**Background**
Electricians fit three-phase energy meters to switchboards already in service. The main conductors can't be cut or taken off their terminals. Each phase needs a clip-on current transformer that opens, closes round the conductor and feeds the meter. We mould small plastic parts and wind transformers.

**Goals**
- Turn 250 A into 5 A at 50 or 60 Hz. At rated current and 1.5 VA burden, leads included, stay within 1% and 60 minutes of phase (class 1, IEC 61869-2).
- Take a cable up to 30 mm across, or a 30 x 10 mm bar lying flat.
- Open and close by hand, without tools or loose parts. Release at 5 to 20 N, close at 40 N or less, stay shut against a 30 N pull and, when open, bear a 20 N push.
- Hang on the conductor by cable ties 2.5 mm wide, each side taking 50 N.

**Constraints**
- At most 65 mm wide, 85 mm high and 50 mm along the conductor, leads excluded.
- At most 250 g without leads.
- System voltage 720 V; test voltage 3 kV for one minute. Through any joint in the case, from conductor to outside, allow at least 7 mm clearance and 10.4 mm creepage.
- Two leads, red and black, 0.6 m long, for meter terminals that take 1.5 mm² wire.
- Indoors, -20 to 55 °C, IP20; moulded plastics to flame class V-0.
- 100,000 a year. Mould tools may have straight side slides, but no collapsing cores.

The designer's answer:

**What the brief turns into**

The conductor is a primary of one turn, so 250 A to 5 A asks for about 50 secondary turns. A burden of 1.5 VA at 5 A is 1.5 / 5² = 0.06 ohm. The winding adds about 0.04 ohm, so it must make 5 x 0.10 = 0.5 V. The hard part is doing this accurately with a magnetic circuit that opens.

**Decisions**

1. **Hinged cover over a deep base.** Two separate halves joined by clips would also open, but one could fall into the switchboard. A hinge along the conductor keeps the unit in one piece and always brings the same core faces together. The cover folds back 191°, until its shoulder meets the base. It rests there 29 mm below the hinge, so 20 N on its latch tab, 54 mm out, gives 20 x 54 / 29 = 37 N against the base and 42 N on the hinge.

2. **One coil under the conductor.** Half a coil on each leg would balance well. But outside each leg, film, play, bobbin wall, winding, tape and 1 mm of resin take about 5 mm, where the base has 1 mm. The width would grow from 57 to about 65 mm, the whole limit, and a second bobbin would be needed. Round the bottom yoke the coil costs height, which is available.

3. **Wound steel core, lapped at the cut.** Seventeen laps of 0.27 mm grain-oriented strip, 16 mm wide, give 17 x 0.27 x 16 = 73 mm² of steel. Flux density is 0.5 / (4.44 x 50 x 50 x 73e-6) = 0.62 T, far below saturation near 2.0 T. At 60 Hz it falls to 0.51 T, so 50 Hz governs. Ferrite of permeability 2,500, made large enough to work at 0.35 T, would need 0.35 / (4π x 10⁻⁷ x 2,500) x 0.17 m = 19 A peak to magnetise it. That is 13 A rms, or about 180 minutes of phase error.

   The joints matter as much. Two gaps of 0.003 mm take 0.62 / (4π x 10⁻⁷) x 6e-6 = 3 A peak, about 29 minutes. Gaps of 0.01 mm would take over 90 minutes and fail the class. So both poles of each half are lapped to one plane within 0.001 mm, and the halves stay paired.

4. **Springs close the core, not the case.** The lower half is cast in. The upper half floats in the cover under two springs of 0.7 mm stainless wire. Each has a rate of about 4 N/mm and is compressed from 8.3 to 6.2 mm, giving 2 x 2.1 x 4 = 17 N. The case rims stand 0.3 mm apart, so the core faces meet first. The upper half can drop 1 mm onto the liner and rise 1.2 mm to its stops, which absorbs moulding tolerance.

5. **Two coils in parallel, 50 and 49 turns.** The core's exciting current makes a plain 50-turn coil read an estimated 0.7 to 1.4% low. Removing one turn corrects by 2%, which is too coarse. Sharing the current as 2.75 and 2.25 A gives (2.75 x 50 + 2.25 x 49) / 5 = 49.55 effective turns. Each coil uses two 0.67 mm wires in hand, 1.41 mm² in all. Copper loss is 5² x 0.04 = 1 W cold.

6. **Resin round the secondary.** An open coil would need long air distances inside a small base. Epoxy poured to 26.5 mm covers the taped winding by 1.3 mm and anchors the leads.

7. **Skirts at the split.** A plain butt joint would leave only a short path from window to core. Each cover leg therefore ends in a skirt reaching 4 mm below the base's top, into a socket. The path is about 5.3 mm from window to core and 5.7 mm from core to outside. The socket's flared mouth also gathers 2 mm of side error before the latch engages.

8. **Window shaped by the swing.** The saddle is a half oval 32 mm wide and 13 mm deep. The arch above is 32.8 mm wide at its feet, and the window is 33 mm high. A flat 30 mm bar rests near the top of the saddle, its far upper corner 43.1 mm from the hinge axis. The arch's far foot swings at 43.9 mm and clears it by about 0.9 mm.

9. **Latch tab moulded with the cover.** A screw would take a tool or many turns by hand. The tab hangs on two legs, 1.6 mm thick and 10.7 mm long, and overlaps the catch by 0.73 mm. Root strain is 1.5 x 1.6 x 0.73 / 10.7² = 1.5%. The 30 N pull and the springs put about 24 N on the catch, some 5 MPa over its 6.6 x 0.73 mm bearing face.

10. **Tie hooks on the base.** Each arm is 6.5 x 2.5 mm. A tie pulling 50 N at 1.4 mm from the wall gives 70 / (6.5 x 2.5² / 6) = 10 MPa.

**Making**

- Base, cover, saddle and liner: injection moulded in PA6 V0. Slides form the pin and lead holes; everything else leaves along the mould's opening. Saddle and liner edges are moulded 0.12 mm proud and melt into their rebates in ultrasonic welding.
- Bobbin halves: PBT-GF30 V0, moulded in one two-plate tool, because both halves are alike.
- Core: one ring wound, annealed, bonded, cut, ground and lapped.
- Coils: wound on the closed bobbin, three layers each. Polyester film insulates the yoke and tape covers the coils.
- Springs: coiled from stainless wire. Hinge pin: stainless wire cut to 18 mm and knurled at one end.
- Bought: two butt splices, two rubber grommets and lead wire. A grommet's 5.1 mm neck fills a 4.8 mm hole, and its 2.6 mm bore grips the 3 mm lead. This keeps the liquid resin in.

**Assembly**

1. Wrap the lower yoke with film and glue the bobbin halves round it.
2. Wind both coils in the same sense, tape them, join their starts and finishes, and crimp on the splices.
3. Fit the grommets, thread the leads and solder them into the splices. Fold the tails under the coil.
4. Lower the unit onto the base's ribs, draw the leads back, pour and cure the resin.
5. Weld in the saddle.
6. Put springs, upper core and liner into the upturned cover, and weld the liner.
7. Latch the cover on and press in the hinge pin, plain end first. Oil the core faces.
8. Test ratio, phase, polarity and insulation.

**Check against the brief**

| Target | Verdict |
|---|---|
| 1% and 60 minutes | To be tested; estimated within 0.6% and at up to 52 minutes |
| 30 mm cable, 30 x 10 bar | Met; a bare flat bar clears the swing by 0.9 mm |
| By hand, no loose parts | Met; a finger tab opens it, and the hinge keeps the cover on |
| Release 5 to 20 N | To be tested; estimated at 5 N with moist nylon, 10 N dry |
| Closing 40 N or less | To be tested |
| Holds a 30 N pull | To be tested; catch bearing 5 MPa |
| 20 N push on the open cover | To be tested; 42 N on the hinge pin |
| Ties, 50 N a side | To be tested; 10 MPa in the hook arm, against a yield of about 40 MPa for moist PA6. Resin and the welded saddle back the wall behind it, but its stress must still be worked out |
| 65 x 85 x 50 mm | Met; 57 x 76 x 41 over latch, hinge and hooks |
| 250 g | Met; 207 g |
| 7 mm clearance, 10.4 mm creepage | Met at nominal size; 5.3 + 5.7 = 11 mm. Moulding tolerances must still be summed against the 0.6 mm of creepage to spare |
| 3 kV for one minute | To be tested |
| Leads | Met; 1.5 mm², cut to 0.6 m |
| -20 to 55 °C | To be tested; estimated rise 20 K |
| IP20, V-0 | IP20 met; the closed case has only narrow gaps, at most 2 mm against a 12.5 mm probe. All moulded pieces are V0 grades, but the PA6's rating must be confirmed at the liner's 0.65 mm skirts |
| 100,000 a year, straight slides | Slides met, for pin and lead holes only; output not shown until cavities and the times for lapping, winding and curing are worked out |

These are the trade-offs, and two open faults in the latch. Phase error depends on joints that dirt can open, so the faces must be wiped and oiled whenever the unit is opened. Release force sits at its lower limit when the nylon is moist, so the tab's legs must be made stiffer before release to production. Nothing stops a user from pulling the tab too far; a stop for it has to be added to the model. Thick sleeving on a flat bar uses up the swing clearance. The resin makes repair impossible, so a faulty unit is replaced whole.

design.py (build123d, millimetres) builds the pieces and their assembly, and ends with product, the parts list, where each made piece names the folder of its shop programs. Its other words: bodies: what moves as one, the first standing still; joins: how the copies of a body hold; joints: a tree, each at 0 in the pose drawn; after: joints that move first; holds_by: the pair that keeps a setting, or hand, or load; lifted: off the floor for this move; stops: copies that meet at the end of a range; followers: pushed along until they touch; springs: their two ends; order: each copy with the way it comes from, and how far; show: about six seconds of the product at work; in_place: wound, tied or threaded where it sits; limbs: a latch, tab or flap that bends as part of its piece; yearly: how many are made in a year; spec: the ratings, loads, sizes and flows of such a product; turn: leaves its place by turning; tools: tool points with their payload; harnesses: wires and cables with their ends, holds and runs, cut to length.

FILE: design.py
"""Split-core current transformer, 250 A : 5 A. The latch is at -x, the hinge at +x, and the conductor runs along y."""
from math import radians, tan

from build123d import *


# Case
WIDTH, WALL, DRAFT = 50, 1.3, 0.5  # upright faces lean by the draft
SLOPE = tan(radians(DRAFT))
END = WIDTH / 2
BLEND = 0.4  # inside corners
FIT, PLAY = 0.1, 0.2  # clearances of seated and of free fits
BASE_D, BASE_H, BASE_R = 34, 41, 3.5
COVER_D, COVER_TOP, COVER_R, COVER_EDGE = 20, 74.5, 7, 0.8
COVER_Z = BASE_H + 0.3  # the rims stand apart, so that the latch can click in
HUMP_X, HUMP_W, HUMP_D, HUMP_H = 9.5, 14, 17, 1.5

# CT window for a bar 30x10, bare or in a sleeve to 0.5, or a cable to 30 across
WINDOW_W, WINDOW_TOP, WINDOW_R = 32.8, 61, 9
WINDOW_DRAFT = 2  # the arch's feet swing past the corner of a flat bar
SADDLE_W, SADDLE_Z = 32, 28
HOOK_W, HOOK_H, HOOK_ARM, HOOK_T, HOOK_GAP = 6.5, 4.3, 2.5, 0.9, 2.5  # for a 2.5 cable tie

# Saddle and liner close the two shells: each is welded ultrasonically into a rebate, down to its ledge
SKIN, RIM = 1.2, 0.8
SHEAR = 0.12  # their edges are moulded so much proud, and melt off in the shear joint

# Each leg of the cover ends in a skirt that enters a socket in the deck: 11 mm of air from window over core to outside
SKIRT_Z, SKIRT_IN, SKIRT_OUT, SKIRT_T = 37, 17, 23.95, 0.65
SOCKET_Z, SOCKET_IN, THROAT_Z = 36.2, 16.6, 38.5
MOUTH_Y = 1.8  # the flared mouth centres the cover before the latch clicks
MOUTH_X, TIP_X, BEVEL_H = 0.35, 0.2, 0.7  # bevels on rim and skirt clear the swing

# Latch
TAB_W, TAB_GAP, SLOT_W, SLOT_Z = 14, 0.2, 7.5, 36.5
TAB_T = 1.6  # stout enough for a release force of 5 N
TAB_TOP, TAB_ROOT, TAB_KNEE, TAB_TIP = 45.5, 43.7, 34, 28.5
TAB_FLARE, TAB_LAND = 0.2, 0.6  # the tip's bevel leads in over the catch
RELIEF = 0.7  # in the wall behind the tab's legs
CATCH_Z, RECESS = 33, 0.9  # the catch runs on below the slot, in a recess of the tab, which lengthens the legs
CATCH_OUT, CATCH_LAND, RAMP_W = 1, 1, 0.5
RELEASE = 5.6  # degrees that the tab bends to clear the catch

# Hinge: the pin's knurl bites into the cover's rear strap, and it turns in the base
KNUCKLE_R, KNUCKLE_W, STRAP_TOP = 2.3, 10, 44.5
HINGE_X, HINGE_Z = END + 2.5, 39.5
PIN_D, PIN_L, PIN_CHAMFER, PRESS = 2, 18, 0.35, 0.02
KNURL_L = 3.5  # its crests stand 0.1 proud; drawn plain
EAR_Y, EAR_W, EAR_T, EAR_R = 9.5, 3, 1.6, 0.8
WEB_Z = 32  # a web carries the base's knuckle down to the full wall under the socket
OPEN = 191  # in the fitter's hand the cover folds back until its shoulder meets the base

# Core of 17 laps, cut at the level of the sockets' floors, and its springs
CORE_W, CORE_D, BUILD, CORE_R = 45.4, 16, 4.8, 2
CORE_Z, JOINT_Z = 14, 36.5
POLE_FLAT = 0.001  # both poles of a half are lapped to one plane, so that each joint closes to 0.003
CORE_PLAY = 0.3  # a side, round the unground faces in cradle and bobbin
FLOAT, LIFT = 1, 1.2  # travel of the upper half, down to the liner and up to the spigots
YOKE_Z = CORE_Z + BUILD / 2
SPRING_Z = WINDOW_TOP + SKIN + FLOAT + BUILD
SPRING_D, SPRING_WIRE, SPRING_COILS, SPRING_L, SPRING_FREE = 6, 0.7, 3.5, 6.2, 8.3
SEAT_Z = SPRING_Z + SPRING_L
SPIGOT_D, SPIGOT_BORE, SPIGOT_L = 4.2, 2.4, SPRING_L - LIFT
CRADLE_X, CRADLE_T, CRADLE_D, CRADLE_TOP, CRADLE_LEAD = 15, 1.2, 20.6, 18, 1.2
GUIDE_TOP, GUIDE_LEAD = 24, 2

# Two coils in parallel, one over the other and each in three layers, between wraps of polyester film
PRIMARY_A, SECONDARY_A = 250, 5
INNER_A = 2.75  # the inner coil's share; its wires are the shorter
TURNS = PRIMARY_A // SECONDARY_A
OUTER_TURNS = TURNS - 1  # turns correction: it makes up for the current that excites the core
WIRE_D, STRANDS, COIL_BUILD, FILM = 0.67, 2, 4.5, 0.2
TAIL_D = 1.35  # the four wires of a tail are twisted together; drawn as one
BOBBIN_L, BARREL_T, BARREL_R = 27, 1.2, 2
BORE_D, BORE_H = CORE_D + 2 * (FILM + CORE_PLAY), BUILD + 2 * (FILM + CORE_PLAY)
BARREL_D, BARREL_H = BORE_D + 2 * BARREL_T, BORE_H + 2 * BARREL_T
FLANGE_D, FLANGE_H, FLANGE_T = 29, 18, 1.1
COIL_L = BOBBIN_L - 2 * FLANGE_T
BOSS_X, BOSS_Y, BOSS_D, PEG_D, PEG_L = 14.3, 12.7, 3.6, 1.6, 2
TAIL_X, TAIL_Y, TAIL_BEND, TAIL_SLOT = 13.2, -6, 2, 2
POTTING_Z = 26.5  # the resin covers bobbin and winding

# Leads of 1.5 mm2 run straight from their splices through grommets, which grip them and keep the resin in
LEAD_X, LEAD_Z, LEAD_D, LEAD_HOLE = 4.5, 5.5, 3, 4.8
LEAD_END = -90  # the leads are cut 600 long and go on to the meter; only their first stretch is laid
SPLICE_Y, SPLICE_D, SPLICE_BORE, SPLICE_L = 2.5, 3.3, 1.7, 12
GROMMET_D, GROMMET_L, GROMMET_NECK, GROMMET_BORE = 7.5, 4.3, 5.1, 2.6
GROMMET_Y = (BASE_D - WALL) / 2 - (BASE_H - LEAD_Z) * SLOPE

UP, DOWN = (Align.CENTER, Align.MIN), (Align.CENTER, Align.MAX)
STANDING = (Align.CENTER, Align.CENTER, Align.MIN)


def under(z):
    """The level z, facing down."""
    return Plane((0, 0, z), x_dir=(-1, 0, 0), z_dir=(0, 0, -1))


def lug(profile, width, widest, y=0):
    """An XZ profile made solid about y, its sides drafted up and down from the height widest."""
    narrow = width / 2 - BASE_H * SLOPE
    side = [(narrow, widest - BASE_H), (width / 2, widest), (narrow, widest + BASE_H)]
    with BuildPart() as part:
        extrude(profile, BASE_D, both=True)
        with BuildSketch(Plane.YZ):
            Polygon(*[(y + u, z) for u, z in side], *[(y - u, z) for u, z in side[::-1]], align=None)
        extrude(amount=WIDTH, both=True, mode=Mode.INTERSECT)
    return part.part


def base_form(inset=0):
    """The base's outside, or what lies inset within its walls and floor."""
    with BuildPart() as part:
        with BuildSketch(under(BASE_H)):
            RectangleRounded(WIDTH - 2 * inset, BASE_D - 2 * inset, BASE_R - inset)
        extrude(amount=BASE_H - inset, taper=DRAFT)
        if inset:
            fillet(part.edges().group_by(Axis.Z)[0], BLEND)
    return part.part


def over_deck(depth=0):
    """All that lies above the saddle and deck, reaching depth into them."""
    with BuildPart() as part:
        with BuildSketch(Plane.XZ):
            with Locations((0, BASE_H)):
                Ellipse(SADDLE_W / 2 + depth, BASE_H - SADDLE_Z + depth)
            with Locations((0, BASE_H - depth)):
                Rectangle(WIDTH, BASE_H, align=UP)
        extrude(amount=2 * BASE_D, both=True)
    return part.part


def base_room():
    """The inside of the base, with the rebate that the saddle lies in."""
    with BuildPart() as part:
        add(base_form(RIM))
        add(over_deck(SKIN), mode=Mode.INTERSECT)
        add(base_form(WALL))
    return part.part


def funnel(grow=0):
    """The section of the sockets, flared at the mouth, from end to end of the base."""
    throat = COVER_D / 2 + PLAY + grow
    side = [(throat - (THROAT_Z - SOCKET_Z) * SLOPE, SOCKET_Z), (throat, THROAT_Z), (throat + MOUTH_Y, BASE_H)]
    with BuildPart() as part:
        with BuildSketch(Plane.YZ):
            Polygon(*side, *[(-y, z) for y, z in side[::-1]], align=None)
        extrude(amount=END, both=True)
    return part.part


def sockets(reach=0):
    """The room for the two skirts, in the saddle and in the base's end walls, or reaching further out."""
    with BuildPart() as part:
        with BuildSketch(Plane.XZ):
            end, lean = END - RIM + reach, (BASE_H - SOCKET_Z) * SLOPE
            Polygon((SOCKET_IN, BASE_H), (SOCKET_IN + lean, SOCKET_Z), (end - lean, SOCKET_Z),
                    (end - BEVEL_H * SLOPE, BASE_H - BEVEL_H), (end + MOUTH_X, BASE_H), align=None)
            mirror(about=Plane.YZ)
        extrude(amount=BASE_D, both=True)
        add(funnel(), mode=Mode.INTERSECT)
    return part.part


def cradle():
    """Two notched ribs carry the flat of the lower yoke; a rib on each end wall centres the legs."""
    with BuildSketch(Plane.XZ) as guide:
        face = CORE_W / 2 + CORE_PLAY
        Polygon((face - (GUIDE_TOP - WALL) * SLOPE, WALL), (END - WALL, WALL), (END - WALL, GUIDE_TOP + GUIDE_LEAD), (face, GUIDE_TOP), align=None)
    with BuildPart() as part:
        with BuildSketch(Plane.XY.offset(WALL)):
            with Locations((CRADLE_X, 0)):
                Rectangle(CRADLE_T, CRADLE_D)
        extrude(amount=CRADLE_TOP - WALL, taper=DRAFT)
        with BuildSketch(Plane.YZ):
            cheek = CORE_D / 2 + CORE_PLAY
            side = [(cheek, CORE_Z), (cheek + GUIDE_LEAD * SLOPE, CORE_Z + GUIDE_LEAD), (cheek + CRADLE_LEAD, CRADLE_TOP)]
            Polygon(*side, *[(-y, z) for y, z in side[::-1]], align=None)
        extrude(amount=END, mode=Mode.SUBTRACT)
        add(lug(guide.sketch, CRADLE_T, WALL))
        mirror(about=Plane.YZ)
    return part.part


def make_base():
    with BuildSketch(Plane.XZ) as catch:
        nose = -END - CATCH_OUT
        Polygon((nose, CATCH_Z), (RIM - END, CATCH_Z), (RIM - END, BASE_H), (nose + RAMP_W, BASE_H), (nose, CATCH_Z + CATCH_LAND), align=None)
    with BuildSketch(Plane.XZ) as knuckle:
        with Locations((HINGE_X, HINGE_Z)):
            Circle(KNUCKLE_R)
        Polygon((END - RIM, BASE_H), (END - RIM, WEB_Z), (HINGE_X, HINGE_Z - PIN_D), (HINGE_X, BASE_H), align=None)
    with BuildPart() as hooks:
        with BuildSketch(under(SADDLE_Z + HOOK_T)):
            Rectangle(HOOK_W, BASE_D + 2 * (HOOK_GAP + HOOK_T))
        extrude(amount=HOOK_H + HOOK_T, taper=DRAFT)
        with BuildSketch(Plane.XY.offset(SADDLE_Z - HOOK_H)):
            Rectangle(WIDTH, BASE_D + 2 * HOOK_GAP)
        extrude(amount=HOOK_H - HOOK_ARM, taper=DRAFT, mode=Mode.SUBTRACT)
    with BuildPart() as base:
        add(base_form())
        add(hooks.part)
        add(over_deck(), mode=Mode.SUBTRACT)
        add(lug(catch.sketch, SLOT_W - 4 * PLAY, BASE_H))
        add(lug(knuckle.sketch, KNUCKLE_W, BASE_H))
        add([base_room(), sockets()], mode=Mode.SUBTRACT)
        add(cradle())
        with BuildSketch(Plane.XZ):
            with Locations((HINGE_X, HINGE_Z)):
                Circle((PIN_D + PLAY) / 2)
        extrude(amount=PIN_L, both=True, mode=Mode.SUBTRACT)
        with BuildSketch(Plane.XZ):
            with Locations((-LEAD_X, LEAD_Z), (LEAD_X, LEAD_Z)):
                Circle(LEAD_HOLE / 2)
        extrude(amount=-BASE_D, mode=Mode.SUBTRACT)
    return base.part


def make_saddle(proud=0):
    with BuildPart() as saddle:
        add(base_form(RIM - proud))
        add(over_deck(SKIN), mode=Mode.INTERSECT)
        add(funnel(SKIN) & base_form(WALL + FIT))
        add([over_deck(), sockets(RIM)], mode=Mode.SUBTRACT)
    return saddle.part


def cover_form(end=0, side=0):
    """The cover's outside, carried on down to the skirts' edge, or what lies within these end and side walls."""
    spread = (COVER_Z - SKIRT_Z) * SLOPE
    with BuildPart() as part:
        with BuildSketch(Plane.XY.offset(SKIRT_Z)):
            Rectangle(WIDTH + 2 * (spread - end), COVER_D + 2 * (spread - side))
        extrude(amount=COVER_TOP - SKIRT_Z - side, taper=DRAFT)
        fillet(part.edges().filter_by(Axis.Y).group_by(Axis.Z)[-1], COVER_R - side)
        broad = part.faces().sort_by(SortBy.AREA)[-2:]
        fillet(broad.edges().filter_by_position(Axis.Z, TAB_TOP, COVER_TOP), BLEND if side else COVER_EDGE)
    return part.part


def arch(width, foot, draft, grow=0):
    """An arch of this width at the height foot, its crown grown beyond the window's."""
    with BuildPart() as part:
        with BuildSketch(Plane.XZ) as outline:
            with Locations((0, foot)):
                Trapezoid(width, WINDOW_TOP + grow - foot, 90 - draft, align=UP)
            fillet(outline.vertices().group_by(Axis.Y)[-1], WINDOW_R + grow)
        extrude(amount=2 * BASE_D, both=True)
    return part.part


def window():
    """The upper part of the window, and the room between the skirts."""
    with BuildPart() as part:
        add(arch(WINDOW_W, COVER_Z, WINDOW_DRAFT))
        with BuildSketch(Plane.XZ):
            with Locations((0, SKIRT_Z)):
                Trapezoid(2 * SKIRT_IN, COVER_Z - SKIRT_Z, 90 - DRAFT, align=UP)
                Polygon((-SKIRT_IN - TIP_X, 0), (SKIRT_IN + TIP_X, 0), (SKIRT_IN - TIP_X, 2 * BEVEL_H), (TIP_X - SKIRT_IN, 2 * BEVEL_H), align=None)
        extrude(amount=2 * BASE_D, both=True)
    return part.part


def liner_form(proud=0):
    """The liner with its window filled."""
    return arch(2 * (SKIRT_IN + SKIRT_T), SKIRT_Z, DRAFT, SKIN) & cover_form(RIM, RIM - proud)


def cover_room():
    """The inside of the cover, with the rebate that the liner lies in."""
    return cover_form(END - SKIRT_OUT + RIM, WALL) + liner_form()


def on_tab(z, out=0):
    """A point (x, z), out from the inner face of the latch tab."""
    return -END - TAB_GAP - out + (z - COVER_Z) * SLOPE, z


def reliefs():
    """The room behind the tab's two legs, in which they bend."""
    with BuildPart() as part:
        with BuildSketch(Plane.XZ.offset(SLOT_W / 2 - PLAY)) as slit:
            Polygon(on_tab(COVER_Z), (RELIEF - END, COVER_Z), (RELIEF - END, TAB_ROOT), on_tab(TAB_ROOT), align=None)
            fillet(slit.vertices().group_by(Axis.Y)[-1], BLEND)
        extrude(amount=(TAB_W - SLOT_W) / 2 + PLAY)
        mirror(about=Plane.XZ)
    return part.part


def make_cover():
    with BuildSketch(Plane.XZ) as humps:
        with BuildLine():
            crown = SagittaArc((HUMP_X - HUMP_W / 2, COVER_TOP), (HUMP_X + HUMP_W / 2, COVER_TOP), HUMP_H)
            Line(crown @ 1, crown @ 0)
        make_face()
        mirror(about=Plane.YZ)
    with BuildSketch(Plane.XZ) as tab_side:
        Polygon(on_tab(TAB_TOP, TAB_T), on_tab(TAB_KNEE, TAB_T), on_tab(TAB_TIP, TAB_T + TAB_FLARE), on_tab(TAB_TIP, TAB_T + TAB_FLARE - TAB_LAND),
                on_tab(CATCH_Z - CATCH_LAND), on_tab(TAB_ROOT - 2 * BLEND), (WALL - END, TAB_ROOT - 2 * BLEND), (WALL - END, TAB_TOP), align=None)
    with BuildSketch(Plane.XZ) as strap:
        with Locations((HINGE_X, HINGE_Z)):
            Circle(KNUCKLE_R)
        Polygon((END - RIM, STRAP_TOP), (END - RIM, COVER_Z), (HINGE_X - KNUCKLE_R, COVER_Z), (HINGE_X - KNUCKLE_R, HINGE_Z),
                (HINGE_X + KNUCKLE_R, HINGE_Z), (END + WALL, STRAP_TOP), align=None)
    with BuildSketch(Plane.XZ) as ear:
        with Locations((END + WALL - EAR_T / 2, COVER_Z)):
            Trapezoid(EAR_T, STRAP_TOP - COVER_Z, 90 - DRAFT, align=UP)
        fillet(ear.vertices().group_by(Axis.Y)[-1].sort_by(Axis.X)[-1], EAR_R)
    with BuildPart() as slot:
        with BuildSketch(Plane.YZ):
            with Locations((0, TAB_TOP)):
                Trapezoid(SLOT_W, TAB_TOP - CATCH_Z, 90 - DRAFT, rotation=180, align=UP)
        extrude(amount=-WIDTH)
        with BuildSketch(Plane.XZ):
            with Locations(on_tab(CATCH_Z, RECESS)):
                Trapezoid(WIDTH, SLOT_Z - CATCH_Z, 90 - DRAFT, align=(Align.MAX, Align.MIN))
        extrude(amount=TAB_W, both=True, mode=Mode.SUBTRACT)
    with BuildPart() as seats:
        extrude(Pos(0, 0, -WALL) * humps.sketch, HUMP_D / 2 - WALL, both=True)
        split(bisect_by=Plane.XY.offset(SEAT_Z), keep=Keep.BOTTOM)
    with BuildPart() as cover:
        add(cover_form())
        split(bisect_by=Plane.XY.offset(COVER_Z))
        with BuildSketch(under(COVER_Z)):
            RectangleRounded(2 * SKIRT_OUT, COVER_D, COVER_EDGE)
        extrude(amount=COVER_Z - SKIRT_Z, taper=DRAFT)
        extrude(humps.sketch, HUMP_D / 2, both=True)
        add(lug(tab_side.sketch, TAB_W, TAB_TIP) - slot.part)
        strap_w = (PIN_L - KNUCKLE_W) / 2 - PLAY
        for side in (-1, 1):
            add(lug(strap.sketch, strap_w, HINGE_Z, side * (PIN_L - strap_w) / 2))
            add(lug(ear.sketch, EAR_W, COVER_Z, side * EAR_Y))
        add([cover_room(), seats.part, reliefs()], mode=Mode.SUBTRACT)
        add(window(), mode=Mode.SUBTRACT)
        # Hollow spigots guide the springs and stop the core before they close up
        with BuildSketch(under(SEAT_Z)):
            with GridLocations(2 * HUMP_X, 0, 2, 1):
                Circle(SPIGOT_D / 2)
        extrude(amount=SPIGOT_L, taper=DRAFT)
        with BuildSketch(Plane.XY.offset(SEAT_Z - SPIGOT_L)):
            with GridLocations(2 * HUMP_X, 0, 2, 1):
                Circle(SPIGOT_BORE / 2)
        extrude(amount=SPIGOT_L, taper=DRAFT, mode=Mode.SUBTRACT)
        with BuildSketch(Plane.XZ):
            with Locations((HINGE_X, HINGE_Z)):
                Circle((PIN_D - PRESS) / 2)
        extrude(amount=PIN_L, both=True, mode=Mode.SUBTRACT)
    return cover.part


def make_liner(proud=0):
    with BuildPart() as liner:
        add(liner_form(proud))
        add(window(), mode=Mode.SUBTRACT)
    return liner.part


def core_half(keep):
    """The strip-wound ring, on one side of its cut."""
    with BuildPart() as core:
        with BuildSketch(Plane.XZ):
            with Locations((0, (CORE_Z + SPRING_Z) / 2)):
                RectangleRounded(CORE_W, SPRING_Z - CORE_Z, CORE_R + BUILD)
                RectangleRounded(CORE_W - 2 * BUILD, SPRING_Z - CORE_Z - 2 * BUILD, CORE_R, mode=Mode.SUBTRACT)
        extrude(amount=CORE_D / 2, both=True)
        split(bisect_by=Plane.XY.offset(JOINT_Z), keep=keep)
    return core.part


def make_lower_core_half():
    return core_half(Keep.BOTTOM)


def make_upper_core_half():
    return core_half(Keep.TOP)


def make_core_film():
    with BuildPart() as film:
        with BuildSketch(Plane.YZ):
            RectangleRounded(CORE_D + 2 * FILM, BUILD + 2 * FILM, FILM)
            Rectangle(CORE_D, BUILD, mode=Mode.SUBTRACT)
        extrude(amount=BOBBIN_L / 2 + CORE_PLAY, both=True)
    return film.part


def make_bobbin_half():
    """The lower half; turned over about x, it is the upper one. The two are pegged and glued together before winding."""
    with BuildPart() as bobbin:
        with BuildSketch(under(0)):
            Rectangle(COIL_L + FLANGE_T, BARREL_D)
        extrude(amount=BARREL_H / 2, taper=DRAFT)
        fillet(bobbin.edges().filter_by(Axis.X).group_by(Axis.Z)[0], BARREL_R)
        with BuildSketch(under(0)):
            with GridLocations(BOBBIN_L - FLANGE_T, 0, 2, 1):
                Rectangle(FLANGE_T, FLANGE_D)
        extrude(amount=FLANGE_H / 2, taper=DRAFT)
        with BuildSketch(under(0)):
            with GridLocations(2 * BOSS_X, 2 * BOSS_Y, 2, 2):
                Circle(BOSS_D / 2)
        extrude(amount=PEG_L, taper=DRAFT)
        with Locations((-BOSS_X, -BOSS_Y), (BOSS_X, -BOSS_Y)):
            Hole((PEG_D + PLAY) / 2)
        with Locations((-BOSS_X, BOSS_Y), (BOSS_X, BOSS_Y)):
            Cylinder(PEG_D / 2, PEG_L, align=STANDING)
        chamfer(bobbin.edges().group_by(Axis.Z)[-1], PLAY)
        # The bore, and a slot in each flange that reaches the first layer of the winding
        with BuildSketch(Plane.YZ):
            Trapezoid(BORE_D + BORE_H * SLOPE, BORE_H / 2, 90 - DRAFT, rotation=180, align=UP)
            with Locations((TAIL_Y, -BARREL_H / 2)):
                Trapezoid(TAIL_SLOT, FLANGE_H / 2, 90 - DRAFT, align=DOWN)
        extrude(amount=BOBBIN_L, both=True, mode=Mode.SUBTRACT)
    return bobbin.part


def coil_section(build):
    with BuildSketch() as section:
        RectangleRounded(BARREL_D + 2 * build, BARREL_H + 2 * build, BARREL_R + build)
    return section.sketch


def make_winding():
    """The inner coil, and the tails that it shares with the outer."""
    with BuildPart() as winding:
        with BuildSketch(Plane.YZ):
            add(coil_section(COIL_BUILD / 2))
            add(coil_section(0), mode=Mode.SUBTRACT)
        extrude(amount=COIL_L / 2, both=True)
        # Start and finish go down the flanges' slots and under the coil, into line with the grommets
        high, low = -BARREL_H / 2 - TAIL_D, LEAD_Z - YOKE_Z
        for side in (-1, 1):
            with BuildLine() as tail:
                FilletPolyline((side * LEAD_X, TAIL_Y, high), (side * TAIL_X, TAIL_Y, high), (side * TAIL_X, TAIL_Y, low),
                               (side * LEAD_X, TAIL_Y, low), (side * LEAD_X, SPLICE_Y, low), radius=TAIL_BEND)
            with BuildSketch(Plane(tail.line @ 0, z_dir=tail.line % 0)):
                Circle(TAIL_D / 2)
            sweep(path=tail.line)
    return winding.part


def make_outer_winding():
    with BuildPart() as winding:
        with BuildSketch(Plane.YZ):
            add(coil_section(COIL_BUILD))
            add(coil_section(COIL_BUILD / 2), mode=Mode.SUBTRACT)
        extrude(amount=COIL_L / 2, both=True)
        # In the flanges' slots its start and finish join the inner coil's, and run on with them into the splices
        with BuildSketch(Plane.YZ):
            with Locations((TAIL_Y, -BARREL_H / 2 - 3 * COIL_BUILD / 4)):
                SlotOverall(STRANDS * WIRE_D, WIRE_D, rotation=90)
        extrude(amount=TAIL_X, both=True)
        add(make_winding(), mode=Mode.SUBTRACT)
    return winding.part


def make_coil_tape():
    with BuildPart() as tape:
        with BuildSketch(Plane.YZ):
            add(coil_section(COIL_BUILD + FILM))
            add(coil_section(COIL_BUILD), mode=Mode.SUBTRACT)
        extrude(amount=COIL_L / 2, both=True)
    return tape.part


def make_splice():
    """A butt splice, as crimped on the tinned tail; its other half takes the lead's strands."""
    with BuildPart() as splice:
        with BuildSketch(Plane.XZ):
            Circle(SPLICE_D / 2)
            Circle(TAIL_D / 2, mode=Mode.SUBTRACT)
        extrude(amount=SPLICE_L / 2, both=True)
        with BuildSketch(Plane.XZ):
            Circle(SPLICE_BORE / 2)
        extrude(amount=-SPLICE_L / 2, mode=Mode.SUBTRACT)
    return splice.part


def make_grommet():
    with BuildPart() as grommet:
        with BuildSketch():
            with Locations((GROMMET_BORE / 2, 0)):
                RectangleRounded((GROMMET_D - GROMMET_BORE) / 2, GROMMET_L, BLEND, align=(Align.MIN, Align.CENTER))
            with Locations((GROMMET_NECK / 2, 0)):
                Rectangle(GROMMET_D, WALL, align=(Align.MIN, Align.CENTER), mode=Mode.SUBTRACT)
        revolve(axis=Axis.Y)
    return grommet.part


def make_potting():
    """The resin round the lower yoke, the coil, the splices and the leads, whose pull it takes."""
    with BuildPart() as potting:
        add(base_form(WALL))
        split(bisect_by=Plane.XY.offset(POTTING_Z), keep=Keep.BOTTOM)
        add([cradle(), make_lower_core_half()], mode=Mode.SUBTRACT)
        with BuildSketch(Plane.YZ):
            with Locations((0, YOKE_Z)):
                add(coil_section(COIL_BUILD + FILM))
        extrude(amount=(BOBBIN_L - FLANGE_T) / 2, both=True, mode=Mode.SUBTRACT)
        # The film that seeps into the bobbin's bore is left out
        with Locations((0, 0, YOKE_Z)):
            Box(BOBBIN_L, BARREL_D, BORE_H, mode=Mode.SUBTRACT)
        bobbin = make_bobbin_half()
        for piece in (bobbin, Rot(180, 0, 0) * bobbin, make_core_film(), make_winding()):
            add(Pos(0, 0, YOKE_Z) * piece, mode=Mode.SUBTRACT)
        for x in (-LEAD_X, LEAD_X):
            add([Pos(x, SPLICE_Y, LEAD_Z) * make_splice(), Pos(x, GROMMET_Y, LEAD_Z) * make_grommet()], mode=Mode.SUBTRACT)
        with BuildSketch(Plane.XZ.offset(-SPLICE_Y)):
            with Locations((-LEAD_X, LEAD_Z), (LEAD_X, LEAD_Z)):
                Circle(LEAD_D / 2)
        extrude(amount=-BASE_D, mode=Mode.SUBTRACT)
    return potting.solids().sort_by(SortBy.VOLUME)[-1]


def make_core_spring():
    with BuildPart() as spring:
        with BuildSketch():
            Circle(SPRING_D / 2)
            Circle(SPRING_D / 2 - SPRING_WIRE, mode=Mode.SUBTRACT)
        extrude(amount=SPRING_L)
    return spring.part


def make_hinge_pin():
    with BuildPart() as pin:
        Cylinder(PIN_D / 2, PIN_L, align=STANDING)
        chamfer(pin.edges().filter_by(GeomType.CIRCLE), PIN_CHAMFER)
    return pin.part


def lead(net, n, x, colour, length, outside):
    """One lead: from its splice, through its grommet and along the points outside toward the meter."""
    # It is threaded first, then crimped and soldered over the open base while the tail still stands out;
    # the tail is folded under the coil, and the lead drawn back as the transformer goes in
    return {"name": f"Lead {net}", "after": f"Grommet-{n}",
            "ends": {"coil": {"on": f"Splice-{n}", "by": "solder", "at": [x, SPLICE_Y + SPLICE_L / 2, LEAD_Z], "out": [0, 1, 0]},
                     "meter": {"by": "open", "at": outside[-1], "out": [1, 0, 0]}},
            "holds": {"wall": {"by": f"Grommet-{n}", "after": "Potting-1", "at": [x, GROMMET_Y, LEAD_Z], "along": [0, 1, 0]}},
            "runs": [["coil", 6.5, "wall"], {"via": ["wall", length, *outside[:-1], "meter"], "dressed": True}],
            "wires": [[net, "coil.1", "meter.1", f"1.5 mm2 {colour}", SECONDARY_A]]}


if __name__ == "__main__":
    bobbin_half, splice, grommet, core_spring = make_bobbin_half(), make_splice(), make_grommet(), make_core_spring()
    assembly = Compound(children=[
        Location() * make_base(),  # Base-1
        Location() * make_saddle(),  # Saddle-1
        Location() * make_lower_core_half(),  # Lower core half-1
        Location((0, 0, YOKE_Z)) * make_core_film(),  # Core film-1
        Location((0, 0, YOKE_Z)) * bobbin_half,  # Bobbin half-1
        Location((0, 0, YOKE_Z), (180, 0, 0)) * bobbin_half,  # Bobbin half-2
        Location((0, 0, YOKE_Z)) * make_winding(),  # Winding-1
        Location((0, 0, YOKE_Z)) * make_outer_winding(),  # Outer winding-1
        Location((0, 0, YOKE_Z)) * make_coil_tape(),  # Coil tape-1
        *[Location((x, SPLICE_Y, LEAD_Z)) * splice for x in (-LEAD_X, LEAD_X)],  # Splice
        *[Location((x, GROMMET_Y, LEAD_Z)) * grommet for x in (-LEAD_X, LEAD_X)],  # Grommet
        Location() * make_potting(),  # Potting-1
        Location() * make_cover(),  # Cover-1
        Location() * make_liner(),  # Liner-1
        Location() * make_upper_core_half(),  # Upper core half-1
        *[Location((x, 0, SPRING_Z)) * core_spring for x in (-HUMP_X, HUMP_X)],  # Core spring
        Location((HINGE_X, PIN_L / 2, HINGE_Z), (90, 0, 0)) * make_hinge_pin(),  # Hinge pin-1
    ])

CASE = {"material": "PA6 V0", "finish": "#24292d plastic"}
CORE = {"material": "grain-oriented electrical steel", "finish": "steel"}
product = {
    "name": "Split-core current transformer 250 A : 5 A",
    "yearly": 100000,
    "pieces": {
        "Base": {"folder": "base", **CASE},
        "Saddle": {"folder": "saddle", **CASE},
        "Cover": {"folder": "cover", **CASE},
        "Liner": {"folder": "liner", **CASE},
        "Lower core half": {"folder": "lower_core_half", **CORE},
        "Upper core half": {"folder": "upper_core_half", **CORE},
        "Core film": {"folder": "core_film", "material": "insulation winding", "finish": "white plastic"},  # adhesive polyester
        "Bobbin half": {"folder": "bobbin_half", "material": "PBT-GF30 V0", "finish": "#e6e0cf plastic"},
        "Winding": {"folder": "winding", "material": "copper winding", "finish": "copper"},
        "Outer winding": {"folder": "outer_winding", "material": "copper winding", "finish": "copper"},
        "Coil tape": {"folder": "coil_tape", "material": "insulation winding", "finish": "#e3c229 plastic"},  # adhesive polyester
        "Splice": {"bought": "uninsulated butt splice 1.5 mm2, 3.3 x 12", "material": "copper", "finish": "tin", "grams": 0.7},
        "Grommet": {"bought": "rubber grommet for a 3 mm lead, hole 4.8, wall 1.3", "material": "rubber EPDM", "finish": "black rubber", "grams": 0.2},
        "Potting": {"folder": "potting", "material": "cast epoxy", "finish": "#4a3b2a plastic"},
        "Core spring": {"folder": "core_spring", "material": "stainless steel 304", "finish": "stainless steel"},
        "Hinge pin": {"folder": "hinge_pin", "material": "stainless steel 304", "finish": "stainless steel"},
    },
    "bodies": {"base": ["Base-1"], "cover": ["Cover-1", "Liner-1", "Hinge pin-1", "Core spring-1", "Core spring-2"], "upper core": ["Upper core half-1"]},
    "joins": [
        ["Saddle-1", "Base-1", "weld"], ["Liner-1", "Cover-1", "weld"], ["Hinge pin-1", "Cover-1", "press"],
        ["Core film-1", "Lower core half-1", "glue"], ["Bobbin half-1", "Bobbin half-2", "glue"], ["Coil tape-1", "Outer winding-1", "glue"],
        *[["Winding-1", f"Bobbin half-{n}", "linked"] for n in (1, 2)],
        *[["Outer winding-1", copy, "linked"] for copy in ("Winding-1", "Bobbin half-1", "Bobbin half-2")],
        *[[f"Splice-{n}", "Winding-1", "crimp"] for n in (1, 2)],
        *[[f"Grommet-{n}", "Base-1", "snap"] for n in (1, 2)],
        *[["Potting-1", copy, "glue"] for copy in ("Base-1", "Lower core half-1", "Bobbin half-1", "Bobbin half-2", "Winding-1", "Coil tape-1")],
    ],
    "joints": [
        {"name": "open", "type": "hinge", "on": "base", "moves": "cover", "at": [HINGE_X, 0, HINGE_Z], "axis": [0, 1, 0], "range": [0, OPEN],
         "after": {"latch": RELEASE}, "holds_by": "hand", "lifted": True},  # a free flap, once the latch lets go
        {"name": "float", "type": "slide", "on": "cover", "moves": "upper core", "at": [0, 0, SPRING_Z], "axis": [0, 0, -1], "range": [-LIFT, FLOAT]},
    ],
    "limbs": [{"name": "latch", "of": "Cover-1", "box": [[-END - 3, -TAB_W, TAB_TIP - 1], [-END - FIT, TAB_W, TAB_ROOT]],
               "at": [-END - TAB_GAP - TAB_T / 2, 0, TAB_ROOT], "axis": [0, 1, 0], "range": [0, RELEASE]}],
    "stops": [{"joint": "open", "at": OPEN, "between": ["Cover-1", "Base-1"]},
              {"joint": "float", "at": -LIFT, "between": ["Upper core half-1", "Cover-1"]},
              {"joint": "float", "at": FLOAT, "between": ["Upper core half-1", "Liner-1"]}],
    "followers": [{"joint": "float", "between": ["Upper core half-1", "Lower core half-1"], "toward": 1}],
    "springs": [{"copy": f"Core spring-{n}", "from": ["upper core", [x, 0, SPRING_Z]], "to": ["cover", [x, 0, SEAT_Z]]} for n, x in ((1, -HUMP_X), (2, HUMP_X))],
    "harnesses": [lead("S1", 2, LEAD_X, "red", 109.5, [[-2, 33, 2.5], [-14, 38, 2], [-28, 41.5, LEAD_D / 2], [-52, 46, LEAD_D / 2], [LEAD_END, 48, LEAD_D / 2]]),
                  lead("S2", 1, -LEAD_X, "black", 96.5, [[-9, 28, 3], [-18, 32.5, 2], [-30, 34, LEAD_D / 2], [LEAD_END, 34, LEAD_D / 2]])],
    "order": [
        {"put": ["Base-1"]},
        {"put": ["Grommet-1", "Grommet-2"], "from": [0, 1, 0], "travel": 10},
        {"group": "transformer", "steps": [
            {"put": ["Lower core half-1"]},
            {"put": ["Core film-1"], "in_place": "wound"},
            {"put": ["Bobbin half-1"], "from": [0, 0, -1], "travel": 15},
            {"put": ["Bobbin half-2"], "from": [0, 0, 1], "travel": 35},
            {"put": ["Winding-1"], "in_place": "wound"},
            {"put": ["Outer winding-1"], "in_place": "wound"},
            {"put": ["Coil tape-1"], "in_place": "wound"},
            {"put": ["Splice-1", "Splice-2"], "from": [0, 1, 0], "travel": 25}]},
        {"put": ["@transformer"], "from": [0, 0, 1], "travel": 50},
        {"put": ["Potting-1"], "in_place": "poured"},
        {"put": ["Saddle-1"], "from": [0, 0, 1], "travel": 25},  # once the resin has cured
        {"group": "lid", "steps": [
            {"put": ["Cover-1"]},
            {"put": ["Core spring-1", "Core spring-2"], "from": [0, 0, -1], "travel": 50},
            {"put": ["Upper core half-1"], "from": [0, 0, -1], "travel": 45},
            {"put": ["Liner-1"], "from": [0, 0, -1], "travel": 40}]},
        {"put": ["@lid"], "turn": {"at": [HINGE_X, 0, HINGE_Z], "axis": [0, 1, 0], "angle": 30}, "from": [0, 0, 1], "travel": 25},
        {"put": ["Hinge pin-1"], "from": [0, 1, 0], "travel": 30},  # plain end first; then the lapped core faces are oiled
    ],
    "show": [{"move": {"latch": RELEASE}, "seconds": 0.6}, {"move": {"open": 15}, "seconds": 0.5},
             {"move": {"open": 110, "latch": 0}, "seconds": 1.8}, {"move": {"open": 15}, "seconds": 1.8},
             {"move": {"open": 7, "latch": RELEASE}, "seconds": 0.5}, {"move": {"open": 0}, "seconds": 0.5}, {"move": {"latch": 0}, "seconds": 0.3}],
    "spec": {"mates": [["Liner-1", "CT window 30"]], "swap": {"pull": [0, 0, -1], "grip": "Base-1", "release": "latch", "live": False, "tools": False},
             # amps and ka flow in the conductor through the window; winding, splices and leads carry secondary_amps
             "volts": 720, "amps": PRIMARY_A, "secondary_amps": SECONDARY_A, "hz": 50, "ka": 15, "watts_lost": 1.6, "cooling": "AN", "ip": 20,
             "burden_va": 1.5, "accuracy_class": 1,  # burden and watts_lost include the leads
             "grams": 207,  # without the leads
             "loads": [{"on": "Base-1", "newtons": 50, "way": [0, 0, 1], "at": [0, -(BASE_D + HOOK_GAP) / 2, SADDLE_Z - HOOK_ARM]},  # a tight cable tie
                       {"on": "Cover-1", "newtons": 30, "way": [0, 0, 1], "at": [0, 0, COVER_TOP]},  # a pull on the latched cover
                       {"joint": "open", "newtons": 20}]},  # a hand on the folded cover
}
